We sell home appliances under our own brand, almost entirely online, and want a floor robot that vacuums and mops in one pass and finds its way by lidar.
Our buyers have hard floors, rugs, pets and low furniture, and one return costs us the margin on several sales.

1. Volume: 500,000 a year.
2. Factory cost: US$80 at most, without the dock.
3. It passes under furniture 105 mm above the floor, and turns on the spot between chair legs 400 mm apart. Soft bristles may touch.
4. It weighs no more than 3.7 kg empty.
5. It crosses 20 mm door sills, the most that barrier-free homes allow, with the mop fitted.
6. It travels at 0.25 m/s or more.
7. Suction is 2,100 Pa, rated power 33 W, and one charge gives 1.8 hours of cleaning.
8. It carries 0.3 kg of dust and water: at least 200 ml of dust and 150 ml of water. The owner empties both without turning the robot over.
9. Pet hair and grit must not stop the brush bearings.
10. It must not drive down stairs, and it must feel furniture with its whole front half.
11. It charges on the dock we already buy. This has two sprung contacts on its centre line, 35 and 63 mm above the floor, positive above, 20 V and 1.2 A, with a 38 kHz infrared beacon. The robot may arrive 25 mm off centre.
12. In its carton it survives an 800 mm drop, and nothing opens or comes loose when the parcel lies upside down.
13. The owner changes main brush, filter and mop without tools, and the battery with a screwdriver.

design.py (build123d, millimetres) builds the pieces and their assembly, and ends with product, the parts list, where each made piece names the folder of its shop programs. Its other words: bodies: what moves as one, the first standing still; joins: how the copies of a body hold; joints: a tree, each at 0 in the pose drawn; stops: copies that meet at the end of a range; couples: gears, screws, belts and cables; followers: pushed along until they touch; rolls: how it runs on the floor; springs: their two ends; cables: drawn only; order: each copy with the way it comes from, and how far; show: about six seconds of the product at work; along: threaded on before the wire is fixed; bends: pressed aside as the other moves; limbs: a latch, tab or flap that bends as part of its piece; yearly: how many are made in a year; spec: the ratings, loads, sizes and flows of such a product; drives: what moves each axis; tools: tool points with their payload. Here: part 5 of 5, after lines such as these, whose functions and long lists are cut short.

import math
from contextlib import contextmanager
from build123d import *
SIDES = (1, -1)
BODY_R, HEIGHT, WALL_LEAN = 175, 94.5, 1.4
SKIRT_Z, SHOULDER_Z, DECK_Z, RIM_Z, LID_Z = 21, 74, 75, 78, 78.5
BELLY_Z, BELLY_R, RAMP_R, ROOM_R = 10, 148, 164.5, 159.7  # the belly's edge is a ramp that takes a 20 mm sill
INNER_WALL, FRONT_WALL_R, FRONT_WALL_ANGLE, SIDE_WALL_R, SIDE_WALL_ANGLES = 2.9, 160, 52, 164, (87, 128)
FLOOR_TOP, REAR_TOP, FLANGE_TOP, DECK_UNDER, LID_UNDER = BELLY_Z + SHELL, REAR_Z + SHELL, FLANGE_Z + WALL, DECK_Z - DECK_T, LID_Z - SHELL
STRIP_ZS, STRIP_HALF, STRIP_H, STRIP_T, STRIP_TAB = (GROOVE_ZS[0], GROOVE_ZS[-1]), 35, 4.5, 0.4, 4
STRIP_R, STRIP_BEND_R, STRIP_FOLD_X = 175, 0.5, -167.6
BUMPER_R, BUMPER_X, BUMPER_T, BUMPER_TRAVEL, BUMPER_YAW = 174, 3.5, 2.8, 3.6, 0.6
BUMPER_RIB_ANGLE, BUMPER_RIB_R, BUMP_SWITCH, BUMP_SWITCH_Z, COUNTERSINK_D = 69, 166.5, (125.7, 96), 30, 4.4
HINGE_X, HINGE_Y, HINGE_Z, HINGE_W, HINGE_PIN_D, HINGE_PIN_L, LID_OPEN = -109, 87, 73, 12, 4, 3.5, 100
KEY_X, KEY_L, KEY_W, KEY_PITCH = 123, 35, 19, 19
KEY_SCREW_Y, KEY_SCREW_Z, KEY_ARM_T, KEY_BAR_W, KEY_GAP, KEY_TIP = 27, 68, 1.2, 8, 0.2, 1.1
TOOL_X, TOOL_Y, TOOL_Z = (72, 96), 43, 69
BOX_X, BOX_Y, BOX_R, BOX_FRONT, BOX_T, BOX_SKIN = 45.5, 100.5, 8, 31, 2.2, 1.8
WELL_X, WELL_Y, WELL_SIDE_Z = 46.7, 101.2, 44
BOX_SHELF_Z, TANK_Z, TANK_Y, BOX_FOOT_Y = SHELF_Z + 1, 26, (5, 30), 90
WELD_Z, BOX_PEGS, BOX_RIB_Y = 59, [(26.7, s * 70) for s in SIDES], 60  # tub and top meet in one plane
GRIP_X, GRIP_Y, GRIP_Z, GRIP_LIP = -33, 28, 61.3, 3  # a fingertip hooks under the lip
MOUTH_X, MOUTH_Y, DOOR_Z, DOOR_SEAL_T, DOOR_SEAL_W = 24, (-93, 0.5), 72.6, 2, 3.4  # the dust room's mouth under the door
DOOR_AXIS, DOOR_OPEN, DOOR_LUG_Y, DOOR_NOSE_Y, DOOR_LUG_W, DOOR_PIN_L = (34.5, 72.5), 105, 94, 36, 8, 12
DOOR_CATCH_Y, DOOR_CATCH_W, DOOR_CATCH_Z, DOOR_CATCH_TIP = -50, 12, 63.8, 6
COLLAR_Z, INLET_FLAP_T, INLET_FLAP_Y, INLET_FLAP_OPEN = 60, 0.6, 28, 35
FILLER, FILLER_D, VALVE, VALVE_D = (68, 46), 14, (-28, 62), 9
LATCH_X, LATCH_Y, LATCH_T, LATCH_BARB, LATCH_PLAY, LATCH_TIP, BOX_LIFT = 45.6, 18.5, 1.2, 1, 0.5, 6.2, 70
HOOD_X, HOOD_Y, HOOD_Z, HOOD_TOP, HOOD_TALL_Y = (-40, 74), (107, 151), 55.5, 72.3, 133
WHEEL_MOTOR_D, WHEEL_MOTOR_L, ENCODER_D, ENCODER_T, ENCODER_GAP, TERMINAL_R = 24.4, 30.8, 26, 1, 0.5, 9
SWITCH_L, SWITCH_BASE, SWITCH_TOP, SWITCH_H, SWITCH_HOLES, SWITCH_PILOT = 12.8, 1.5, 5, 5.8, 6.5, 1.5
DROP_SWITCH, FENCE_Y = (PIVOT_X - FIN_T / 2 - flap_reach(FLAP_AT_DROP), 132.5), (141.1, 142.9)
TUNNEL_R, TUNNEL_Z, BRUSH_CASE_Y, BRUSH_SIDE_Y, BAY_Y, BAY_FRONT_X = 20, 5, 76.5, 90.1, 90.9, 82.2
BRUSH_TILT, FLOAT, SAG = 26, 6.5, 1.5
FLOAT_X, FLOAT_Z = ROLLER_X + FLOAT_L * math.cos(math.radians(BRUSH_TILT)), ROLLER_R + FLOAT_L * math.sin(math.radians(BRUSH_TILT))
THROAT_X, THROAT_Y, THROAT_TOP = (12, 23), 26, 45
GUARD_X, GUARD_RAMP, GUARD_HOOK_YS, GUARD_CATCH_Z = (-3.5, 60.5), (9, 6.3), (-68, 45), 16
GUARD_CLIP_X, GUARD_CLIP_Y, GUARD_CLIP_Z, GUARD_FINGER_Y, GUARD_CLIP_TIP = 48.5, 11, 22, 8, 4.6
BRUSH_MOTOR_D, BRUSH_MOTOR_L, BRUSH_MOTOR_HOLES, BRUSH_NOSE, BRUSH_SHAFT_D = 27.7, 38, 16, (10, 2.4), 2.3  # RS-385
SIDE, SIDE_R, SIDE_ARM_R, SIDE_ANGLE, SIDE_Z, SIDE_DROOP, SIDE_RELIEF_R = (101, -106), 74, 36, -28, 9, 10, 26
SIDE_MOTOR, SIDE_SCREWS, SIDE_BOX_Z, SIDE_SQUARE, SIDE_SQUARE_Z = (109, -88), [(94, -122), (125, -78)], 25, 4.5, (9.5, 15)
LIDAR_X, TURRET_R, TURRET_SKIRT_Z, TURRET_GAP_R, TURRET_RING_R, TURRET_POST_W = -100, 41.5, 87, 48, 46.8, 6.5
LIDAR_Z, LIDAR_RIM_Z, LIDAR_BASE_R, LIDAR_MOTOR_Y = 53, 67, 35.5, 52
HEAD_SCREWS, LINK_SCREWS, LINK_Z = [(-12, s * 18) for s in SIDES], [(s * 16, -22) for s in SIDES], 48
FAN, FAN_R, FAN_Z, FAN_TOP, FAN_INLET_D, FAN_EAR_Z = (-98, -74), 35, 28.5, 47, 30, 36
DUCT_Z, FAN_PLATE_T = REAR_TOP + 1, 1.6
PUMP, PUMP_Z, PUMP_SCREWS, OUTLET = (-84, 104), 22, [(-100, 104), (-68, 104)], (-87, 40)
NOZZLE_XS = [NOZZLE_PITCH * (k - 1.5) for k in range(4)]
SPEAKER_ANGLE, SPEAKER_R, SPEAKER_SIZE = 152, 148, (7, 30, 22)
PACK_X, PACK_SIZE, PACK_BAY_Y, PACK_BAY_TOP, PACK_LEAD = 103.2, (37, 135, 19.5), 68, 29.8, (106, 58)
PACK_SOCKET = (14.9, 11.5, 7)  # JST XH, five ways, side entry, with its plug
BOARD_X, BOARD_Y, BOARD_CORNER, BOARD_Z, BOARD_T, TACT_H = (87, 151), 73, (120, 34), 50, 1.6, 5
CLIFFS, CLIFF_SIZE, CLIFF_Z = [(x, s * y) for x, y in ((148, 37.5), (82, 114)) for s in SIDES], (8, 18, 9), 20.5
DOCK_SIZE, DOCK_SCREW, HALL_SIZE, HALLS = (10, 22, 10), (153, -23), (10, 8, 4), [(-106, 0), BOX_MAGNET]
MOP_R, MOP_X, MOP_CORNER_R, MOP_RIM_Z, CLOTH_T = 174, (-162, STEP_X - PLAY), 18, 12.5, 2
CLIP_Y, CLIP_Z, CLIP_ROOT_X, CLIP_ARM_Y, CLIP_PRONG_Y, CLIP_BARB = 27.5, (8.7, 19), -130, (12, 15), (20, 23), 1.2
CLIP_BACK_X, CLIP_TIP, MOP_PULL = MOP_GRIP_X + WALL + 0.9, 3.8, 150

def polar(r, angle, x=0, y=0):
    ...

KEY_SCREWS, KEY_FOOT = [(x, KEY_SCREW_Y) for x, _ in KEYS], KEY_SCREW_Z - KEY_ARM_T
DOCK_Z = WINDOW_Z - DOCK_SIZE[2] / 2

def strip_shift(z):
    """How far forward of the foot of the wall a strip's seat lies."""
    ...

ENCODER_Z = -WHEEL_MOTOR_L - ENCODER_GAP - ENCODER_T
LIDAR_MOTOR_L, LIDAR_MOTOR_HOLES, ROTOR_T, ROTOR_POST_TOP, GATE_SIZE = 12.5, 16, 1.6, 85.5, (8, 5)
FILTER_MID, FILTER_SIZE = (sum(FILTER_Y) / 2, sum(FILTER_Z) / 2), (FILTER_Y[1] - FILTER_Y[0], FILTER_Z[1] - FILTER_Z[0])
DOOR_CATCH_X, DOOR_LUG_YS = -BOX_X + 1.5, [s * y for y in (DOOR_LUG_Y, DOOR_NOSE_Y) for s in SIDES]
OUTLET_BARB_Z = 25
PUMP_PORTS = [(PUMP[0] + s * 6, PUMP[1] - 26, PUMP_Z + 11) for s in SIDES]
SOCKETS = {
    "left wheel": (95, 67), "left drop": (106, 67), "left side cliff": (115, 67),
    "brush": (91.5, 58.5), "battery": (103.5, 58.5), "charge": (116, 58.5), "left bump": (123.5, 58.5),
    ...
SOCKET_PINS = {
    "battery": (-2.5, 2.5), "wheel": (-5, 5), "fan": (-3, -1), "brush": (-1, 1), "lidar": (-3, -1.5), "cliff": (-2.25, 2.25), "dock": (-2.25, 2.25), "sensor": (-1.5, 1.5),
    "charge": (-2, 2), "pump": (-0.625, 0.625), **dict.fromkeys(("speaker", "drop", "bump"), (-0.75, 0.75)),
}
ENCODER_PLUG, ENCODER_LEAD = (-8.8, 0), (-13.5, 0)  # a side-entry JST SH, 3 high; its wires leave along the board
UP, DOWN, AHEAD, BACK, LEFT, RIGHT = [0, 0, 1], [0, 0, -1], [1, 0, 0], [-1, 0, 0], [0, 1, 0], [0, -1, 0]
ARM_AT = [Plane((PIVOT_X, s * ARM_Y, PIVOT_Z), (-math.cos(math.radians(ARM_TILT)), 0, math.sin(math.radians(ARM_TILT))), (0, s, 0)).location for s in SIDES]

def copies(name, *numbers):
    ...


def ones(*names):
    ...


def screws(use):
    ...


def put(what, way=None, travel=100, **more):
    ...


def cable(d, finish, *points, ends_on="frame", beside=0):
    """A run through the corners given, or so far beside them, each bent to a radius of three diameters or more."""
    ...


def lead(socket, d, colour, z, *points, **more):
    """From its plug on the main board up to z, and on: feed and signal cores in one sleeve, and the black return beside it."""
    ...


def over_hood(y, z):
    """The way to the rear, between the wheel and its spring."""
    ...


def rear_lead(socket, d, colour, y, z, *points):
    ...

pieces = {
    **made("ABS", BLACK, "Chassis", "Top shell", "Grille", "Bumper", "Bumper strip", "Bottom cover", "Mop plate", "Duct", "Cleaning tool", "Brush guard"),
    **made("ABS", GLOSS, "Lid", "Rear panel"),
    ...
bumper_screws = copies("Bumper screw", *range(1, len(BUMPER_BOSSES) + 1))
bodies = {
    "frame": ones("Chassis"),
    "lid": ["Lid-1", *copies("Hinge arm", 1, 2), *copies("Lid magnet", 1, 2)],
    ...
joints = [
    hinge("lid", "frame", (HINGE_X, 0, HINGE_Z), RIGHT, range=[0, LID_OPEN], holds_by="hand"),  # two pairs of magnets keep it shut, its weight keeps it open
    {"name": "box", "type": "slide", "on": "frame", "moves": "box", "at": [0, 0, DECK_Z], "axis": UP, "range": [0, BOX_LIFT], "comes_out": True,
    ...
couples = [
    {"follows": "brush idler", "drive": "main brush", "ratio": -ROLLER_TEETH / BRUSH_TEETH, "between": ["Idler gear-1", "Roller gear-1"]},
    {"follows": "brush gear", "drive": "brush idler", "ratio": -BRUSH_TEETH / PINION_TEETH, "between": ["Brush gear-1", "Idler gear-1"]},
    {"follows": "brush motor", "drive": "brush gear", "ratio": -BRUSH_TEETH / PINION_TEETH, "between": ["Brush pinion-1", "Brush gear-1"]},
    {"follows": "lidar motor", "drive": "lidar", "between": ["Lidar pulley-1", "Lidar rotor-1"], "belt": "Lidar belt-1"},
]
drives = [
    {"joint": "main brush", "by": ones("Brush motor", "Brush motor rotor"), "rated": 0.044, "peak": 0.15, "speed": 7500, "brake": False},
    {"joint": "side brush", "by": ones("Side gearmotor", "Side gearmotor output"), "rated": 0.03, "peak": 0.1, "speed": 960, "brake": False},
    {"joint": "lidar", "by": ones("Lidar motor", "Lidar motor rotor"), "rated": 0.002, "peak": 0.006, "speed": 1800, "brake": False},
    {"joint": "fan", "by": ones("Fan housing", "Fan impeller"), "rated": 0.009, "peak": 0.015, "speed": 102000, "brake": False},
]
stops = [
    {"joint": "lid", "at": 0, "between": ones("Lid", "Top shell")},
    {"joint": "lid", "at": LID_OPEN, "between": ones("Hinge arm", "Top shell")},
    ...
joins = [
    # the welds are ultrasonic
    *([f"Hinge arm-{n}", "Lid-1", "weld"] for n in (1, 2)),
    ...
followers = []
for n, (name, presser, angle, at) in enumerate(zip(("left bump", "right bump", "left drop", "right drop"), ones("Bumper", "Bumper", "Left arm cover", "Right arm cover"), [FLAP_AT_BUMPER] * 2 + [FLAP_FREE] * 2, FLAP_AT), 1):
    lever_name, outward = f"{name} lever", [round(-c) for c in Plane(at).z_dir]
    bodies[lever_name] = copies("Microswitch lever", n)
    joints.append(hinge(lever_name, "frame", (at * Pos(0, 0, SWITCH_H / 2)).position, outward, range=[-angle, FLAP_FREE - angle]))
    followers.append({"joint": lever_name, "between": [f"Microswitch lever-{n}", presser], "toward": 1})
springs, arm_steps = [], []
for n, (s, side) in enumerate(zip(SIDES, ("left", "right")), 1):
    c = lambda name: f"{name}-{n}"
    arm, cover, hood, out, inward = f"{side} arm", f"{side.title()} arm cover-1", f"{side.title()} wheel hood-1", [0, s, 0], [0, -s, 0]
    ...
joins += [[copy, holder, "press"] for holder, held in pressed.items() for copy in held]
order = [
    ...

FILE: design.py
    put("@brush module", DOWN, 70), put("Throat seal-1", UP, 40), put("Battery-1", DOWN, 40), put("Bottom cover-1", DOWN, 50), put(screws("cover"), DOWN, 30),
    {"group": "duct", "steps": [put("Duct-1"), put("Duct gasket-1", AHEAD, 10), put("Fan gasket-1", UP, 40), put("Foot gasket-1", DOWN, 10)]},
    put("@duct", UP), put(screws("duct"), UP), put(ones("Fan housing", "Fan impeller"), UP), put(screws("fan"), UP), put("Pump-1", UP), put(screws("pump"), UP),
    {"group": "lidar", "steps": [
        put("Lidar base-1"), put(ones("Lidar motor", "Lidar motor rotor"), DOWN, 30), put(copies("Lidar motor screw", 1, 2), UP, 25), put("Lidar pulley-1", UP, 15),
        put("Lidar link-1", DOWN, 25), put(screws("link"), DOWN, 20), put(ones("Bearing outer ring", "Bearing inner ring"), UP, 25), put("Lidar rotor-1", UP, 25),
        put("Lidar belt-1", in_place="wound"),  # it is stretched over rotor and pulley
        put(ones("Range head", "Laser barrel"), UP, 35), put(screws("head"), UP, 25), put("Rotor cover-1", UP, 30), put(screws("rotor cover"), UP, 15)]},
    put("@lidar", UP), put(screws("lidar"), UP), put("Main board-1", UP, 50), put(screws("board"), UP, 50),
    {"group": "grille", "steps": [put("Grille-1"), put(copies("Charging strip", 1, 2), BACK, 20)]},
    put("@grille", BACK, 80),
    {"group": "shell", "steps": [put("Top shell-1"), put("Key-1", DOWN, 70), put(screws("key"), DOWN, 60), put(copies("Magnet", 3, 4), DOWN, 60)]},
    put("@shell", UP), put(screws("shell rear"), UP, 30), put(screws("shell front"), DOWN, 80),
    {"group": "turret", "steps": [put("Turret ring-1"), put("Turret cap-1", UP, 30)]},
    put("@turret", UP, 30), put(screws("turret"), UP, 30),
    {"group": "bumper", "steps": [put("Bumper-1"), put("Bumper window-1", BACK, 20)]},
    put("@bumper", UP), put("Bumper strip-1", DOWN, 30), put(bumper_screws, DOWN, 30),
    {"group": "box", "steps": [
        put("Box tub-1"), put("Inlet flap-1", UP, 15), put("Box top-1", UP, 15), put("Box latch-1", AHEAD, 25), put("Door seal-1", UP, 10),
        put("Box door-1", UP, 20, turn={"at": [DOOR_AXIS[0], 0, DOOR_AXIS[1]], "axis": LEFT, "angle": 90}),
        put("Door pin-1", LEFT, 20), put("Door pin-2", RIGHT, 20), put(ones("Tank valve", "Magnet"), DOWN, 25), put(ones("Filter", "Filler plug"), BACK, 20), put("Filter gasket-1", BACK, 10)]},
    put("@box", UP), put("Cleaning tool-1", UP, 30),
    {"group": "lid", "steps": [put("Lid-1"), put(copies("Hinge arm", 1, 2) + copies("Lid magnet", 1, 2), DOWN, 20)]},
    put("@lid", UP, 50), put("Rear panel-1", UP, 30),
    {"group": "side brush", "steps": [put("Side brush-1"), *(put(f"Bristle tuft-{k + 1}", [*polar(1, SIDE_ANGLE + 120 * k), -math.tan(math.radians(SIDE_DROOP))], 10) for k in range(3))]},
    put("@side brush", DOWN, 25), put(screws("side brush"), DOWN, 25),
    {"group": "cloth", "steps": [put("Mop cloth-1"), put("Hem cord-1", UP, 10)]},
    {"group": "mop", "steps": [put("Mop plate-1"), put([*ones("Left mop clip", "Right mop clip"), "Magnet-2"], UP, 25), put(screws("mop clips"), UP, 20), put(copies("Hook and loop tape", 1, 2), DOWN, 10), put("@cloth", LEFT, 2 * MOP_R)]},
    put("@mop", BACK, MOP_PULL),
]

# Rails: the pack's 14.8 V, fused at 5 A, reaches VBAT through the main switch, a P-channel FET. The power key turns it on, the controller holds it on,
#   and lets it go after a 3 s press, 12 h asleep or on a low pack; only the sleeping charger and its divider then hang on the pack, 30 uA.
#   5 V 2 A and 3.3 V 2 A from two step-down converters, fed through diodes from VBAT or from the dock, so that the robot starts on the dock with a flat pack.
#   The mapping computer, a module with its own memory and flash, has a 3.3 V converter of its own; the controller switches that and the lidar's 5 V off in sleep.
#   Dock 20 V 1.2 A: the two strips, "charge" leads, fuse and diode to a BQ24610, which precharges, charges at 1 A to 16.8 V, watches the thermistor and ends the charge
#   by itself; "battery" lead (two contacts each for plus and minus, 6 A, and the thermistor).
#   Wheel motors: an H-bridge each, whose shunt limits them to 0.65 A; "left wheel" and "right wheel" leads, which also carry VBAT and both Hall channels of the encoder.
#   Brush motor 2 A peak and side brush motor 0.4 A: low-side switches with flywheel diodes, each over a shunt by which the controller finds a jam; "brush" and "side brush" leads.
#   Blower 1.5 A: its own driver; the "fan" lead carries VBAT, PWM and speed. Pump 5 V 0.1 A: low-side switch, "pump" lead.
#   Lidar 5 V 0.4 A: the "lidar" lead carries the switched supply, data and the motor line to its base module; coils feed the rotor.
#   Four cliff sensors, two bump and two drop switches, two Hall switches and the dock receiver: controller inputs, a lead each. Speaker: amplifier, "speaker" lead.
#   There is no stop button: either key, a cliff or a dropped wheel makes the controller switch every driver off. The drop switches close at 25 mm of drop; a 20 mm sill gives 14.
speaker_top = (*polar(SPEAKER_R, SPEAKER_ANGLE), REAR_TOP + SPEAKER_SIZE[2])
strip_tabs = [(strip_shift(z) + STRIP_FOLD_X + STRIP_T / 2, STRIP_HALF - 3, z) for z in STRIP_ZS]
link_socket, outlet_x = (LIDAR_X, 21, LINK_Z - 4), OUTLET[0] + NOZZLE_XS[1]
pack_plug = (PACK_LEAD[0], PACK_LEAD[1] + PACK_SOCKET[1] / 2, BELLY_Z + PACK_SIZE[2] + PACK_SOCKET[2] - 2.5)
cables = [
    *lead("battery", 1.8, "red", 68.5, (PACK_LEAD[0], 86, 68.5), (PACK_LEAD[0], 86, pack_plug[2]), pack_plug),
    *lead("brush", 1.4, "red", 64.5, (FLOAT_X + 3, 22, 64.5), (FLOAT_X + 3, 22, FLOAT_Z), (FLOAT_X + 3, BRUSH_CASE_Y - BRUSH_MOTOR_L, FLOAT_Z), ends_on="brush float"),
    *lead("side brush", 1.1, "red", 68, (*SIDE_MOTOR, 68), (*SIDE_MOTOR, SIDE_BOX_Z + 37)),
    *lead("dock", 1.1, "white", 62, (147, 14, 62), (FRONT_WALL_R, 0, 62), (FRONT_WALL_R, 0, DOCK_Z + DOCK_SIZE[2])),
    *rear_lead("fan", 1.5, "yellow", -138, 66, (-68, -112, 55), (-68, -64, 55), (FAN[0] + 12, -64, 55), (FAN[0] + 12, -64, FAN_TOP + FAN_PLATE_T)),
    *rear_lead("lidar", 1.4, "yellow", 135.5, 65, (-62, 118, 56), (-62, 62, 38), (-82, 24, 34), (*link_socket[:2], 34), link_socket),
    *rear_lead("pump", 1, "red", 139.5, 65, (PUMP[0], PUMP[1] + 24, 52), (PUMP[0], PUMP[1] + 24, PUMP_Z + 18.75)),
    *rear_lead("speaker", 1, "red", 139.5, 67.3, (-92, 107, 45), (*speaker_top[:2], 45), speaker_top),
    *rear_lead("mop sensor", 1, "white", 135.5, 67.7, (-58, 118, 60), (-58, 38, 31), (-84, 26, 28), (*HALLS[0], 28), (*HALLS[0], REAR_TOP + HALL_SIZE[2])),
    *rear_lead("box sensor", 1, "white", 135.5, 70.2, (-55, 118, 64), (-55, 72, 34), (-60, HALLS[1][1], 21), (*HALLS[1], 21), (*HALLS[1], FLOOR_TOP + HALL_SIZE[2])),
    *(cable(1.4, f"{colour} plastic", *((SOCKETS["charge"][0] + pin, SOCKETS["charge"][1], z) for z in (BOARD_Z + BOARD_T, 70)), *over_hood(y, 70), (-95, 106, low), (-126, 98, low), (-150, 66, low), (-156, *tab[1:]), tab)
      for tab, colour, pin, y, low in zip(strip_tabs, ("black", "red"), reversed(SOCKET_PINS["charge"]), (138, 140), (46.5, 48))),
    *(cable(1, f"{colour} plastic", *((LIDAR_X + s * 4, link_socket[1], z) for z in (link_socket[2], 32)), *((LIDAR_X + s * TERMINAL_R, LIDAR_MOTOR_Y, z) for z in (32, LIDAR_Z - LIDAR_MOTOR_L - 2.5)))
      for s, colour in zip(SIDES, ("red", "black"))),
    # water hoses: tank to pump, pump to outlet
    cable(3.4, "clear silicone", (VALVE[0] - 11, VALVE[1], REAR_TOP + 4), (-54, VALVE[1], REAR_TOP + 4), (PUMP_PORTS[0][0], VALVE[1], PUMP_PORTS[0][2]), PUMP_PORTS[0]),
    cable(3.4, "clear silicone", PUMP_PORTS[1], (outlet_x, 72, PUMP_PORTS[1][2]), (outlet_x, 55, OUTLET_BARB_Z), (outlet_x, OUTLET[1] + 9, OUTLET_BARB_Z)),
]

for k, (s, side) in enumerate(zip(SIDES, ("left", "right"))):
    plug = (ARM_AT[k] * Pos(*ENCODER_LEAD, ENCODER_Z - 1.5)).position
    drop, bump = ((x, s * y) for x, y in (DROP_SWITCH, BUMP_SWITCH))
    cables += [
        *lead(f"{side} wheel", 1.7, "orange", 66, (78, plug.Y, 66), (78, plug.Y, plug.Z), tuple(plug), ends_on=f"{side} arm"),
        *lead(f"{side} drop", 0.9, "red", 66.5, (82, s * 124, 66.5), (*drop, 66.5), (*drop, HOOD_Z + SWITCH_H)),
        *lead(f"{side} bump", 0.9, "red", 65, (*bump, 65), (*bump, BUMP_SWITCH_Z + SWITCH_H)),
        *lead(f"{side} front cliff", 1.1, "white", 61.5, (146, s * 51, 61.5), (146, s * 51, 38), (*CLIFFS[k], 38), (*CLIFFS[k], CLIFF_Z + CLIFF_SIZE[2])),
        *lead(f"{side} side cliff", 1.1, "white", 63.2, (*CLIFFS[k + 2], 63.2), (*CLIFFS[k + 2], CLIFF_Z + CLIFF_SIZE[2])),
    ]


def working(roll, turns):
    return {"roll": roll, "main brush": 720 * turns, "side brush": 360 * turns, "lidar": 540 * turns, "fan": 1080 * turns}


key_root, latch_root, clip_root = KEY_SCREW_Y - KEY_BAR_W / 2 - 0.5, BOX_SHELF_Z + 3.2, CLIP_ROOT_X - 2
limbs = [
    {"name": "key", "of": "Key-1", "box": [[KEY_X - KEY_L, -KEY_W, BOARD_Z], [KEY_X + KEY_L, key_root, HEIGHT]], "at": [KEY_X, key_root, KEY_FOOT + KEY_ARM_T / 2], "axis": AHEAD, "range": [0, KEY_TIP]},
    {"name": "box latch", "of": "Box latch-1", "box": [[LATCH_X - 5, -KEY_L, latch_root], [TOOL_X[0], KEY_L, HEIGHT]], "at": [LATCH_X - LATCH_T / 2, 0, latch_root], "axis": RIGHT, "range": [0, LATCH_TIP]},
    {"name": "door catch", "of": "Box door-1", "box": [[-WELL_X, -BOX_Y, WELD_Z], [GRIP_X, 0, DOOR_Z - 0.2]], "at": [DOOR_CATCH_X - 0.55, DOOR_CATCH_Y, DOOR_Z - 0.2], "axis": LEFT, "range": [0, DOOR_CATCH_TIP]},
    {"name": "inlet flap", "of": "Inlet flap-1", "box": [[0, -BOX_Y, -1], [MOUTH_X - 0.6, BOX_Y, 3]], "at": [MOUTH_X - 0.6, 0, COLLAR_Z + INLET_FLAP_T / 2], "axis": LEFT, "range": [0, INLET_FLAP_OPEN]},
    *({"name": f"{side} guard clip", "of": "Brush guard-1", "box": [[GUARD_CLIP_X - 2, y - GUARD_CLIP_Y - 1, TUNNEL_Z + 0.5], [GUARD_CLIP_X + 2, y + GUARD_CLIP_Y + 1, GUARD_CLIP_Z + 5]],
       "at": [GUARD_CLIP_X - 1.05, y, TUNNEL_Z + 0.5], "axis": RIGHT, "range": [0, GUARD_CLIP_TIP]} for y, side in zip(GUARD_HOOK_YS, ("right", "left"))),
    *({"name": f"{side} mop clip", "of": f"{side.title()} mop clip-1", "box": [[-BODY_R, min(0, s * KEY_L), 0], [clip_root, max(0, s * KEY_L), SKIRT_Z]],
       "at": [clip_root, s * sum(CLIP_ARM_Y) / 2, MOP_RIM_Z - 1.5], "axis": [0, 0, s], "range": [0, CLIP_TIP]} for s, side in zip(SIDES, ("left", "right"))),
]
product = {
    "name": "Robot vacuum and mop with lidar",
    "yearly": 500000,
    "pieces": pieces,
    "bodies": bodies,
    "joins": joins,
    "joints": joints,
    "stops": stops,
    "couples": couples,
    "drives": drives,
    "springs": springs,
    "limbs": limbs,
    "followers": followers,
    "bends": [*([f"Bumper spring-{n}", "Bumper-1"] for n in (1, 2)), ["Throat seal-1", "Brush housing-1"], ["Throat seal-1", "Box tub-1"], ["Filter gasket-1", "Top shell-1"], ["Door seal-1", "Box door-1"],
              ["Bristle tuft-3", "Gear case-2"]],  # the tuft that lies under the right arm gives way when the wheel drops
    "rolls": {"along": AHEAD, "wheels": [["left wheel", "Tyre-1"], ["right wheel", "Tyre-2"], ["caster roller", "Caster roller-1"]]},
    "tools": [{"on": "Box tub-1", "at": [-15, 0, 45], "payload_kg": 0.3}],
    "cables": cables,
    "order": order,
    "show": [
        {"move": {"key": KEY_TIP}, "seconds": 0.15},
        {"move": {"key": 0}, "seconds": 0.15},
        {"move": {**working(300, 2), "inlet flap": INLET_FLAP_OPEN}, "seconds": 1.6, "steady": True},
        {"move": {"bumper.slide": BUMPER_TRAVEL, "brush float": FLOAT}, "seconds": 0.2},
        {"move": {**working(0, 4), "bumper.slide": 0, "brush float": 0, "inlet flap": 0}, "seconds": 1.5, "steady": True},
        {"move": {"lid": LID_OPEN, "box latch": LATCH_TIP}, "seconds": 0.9},
        {"move": {"box": BOX_LIFT}, "seconds": 0.8},
    ],
    # the body is 350 across; the bumper stands out by its travel
    "spec": {"size": [354, 2 * BODY_R, HEIGHT], "grams": 3270, "volts": 14.8, "watts": 33, "run_hours": 1.8,
             "flows": [{"of": "air", "bar": 0.021, "in": [sum(THROAT_X) / 2, 0, THROAT_TOP - 3], "out": [-25, *FILTER_MID], "open": {"inlet flap": INLET_FLAP_OPEN}, "bore": 7},
                       {"of": "air", "bar": 0.021, "in": [-BOX_X + 0.6, *FILTER_MID], "out": [*FAN, FAN_Z + 1], "bore": 5}]},
}
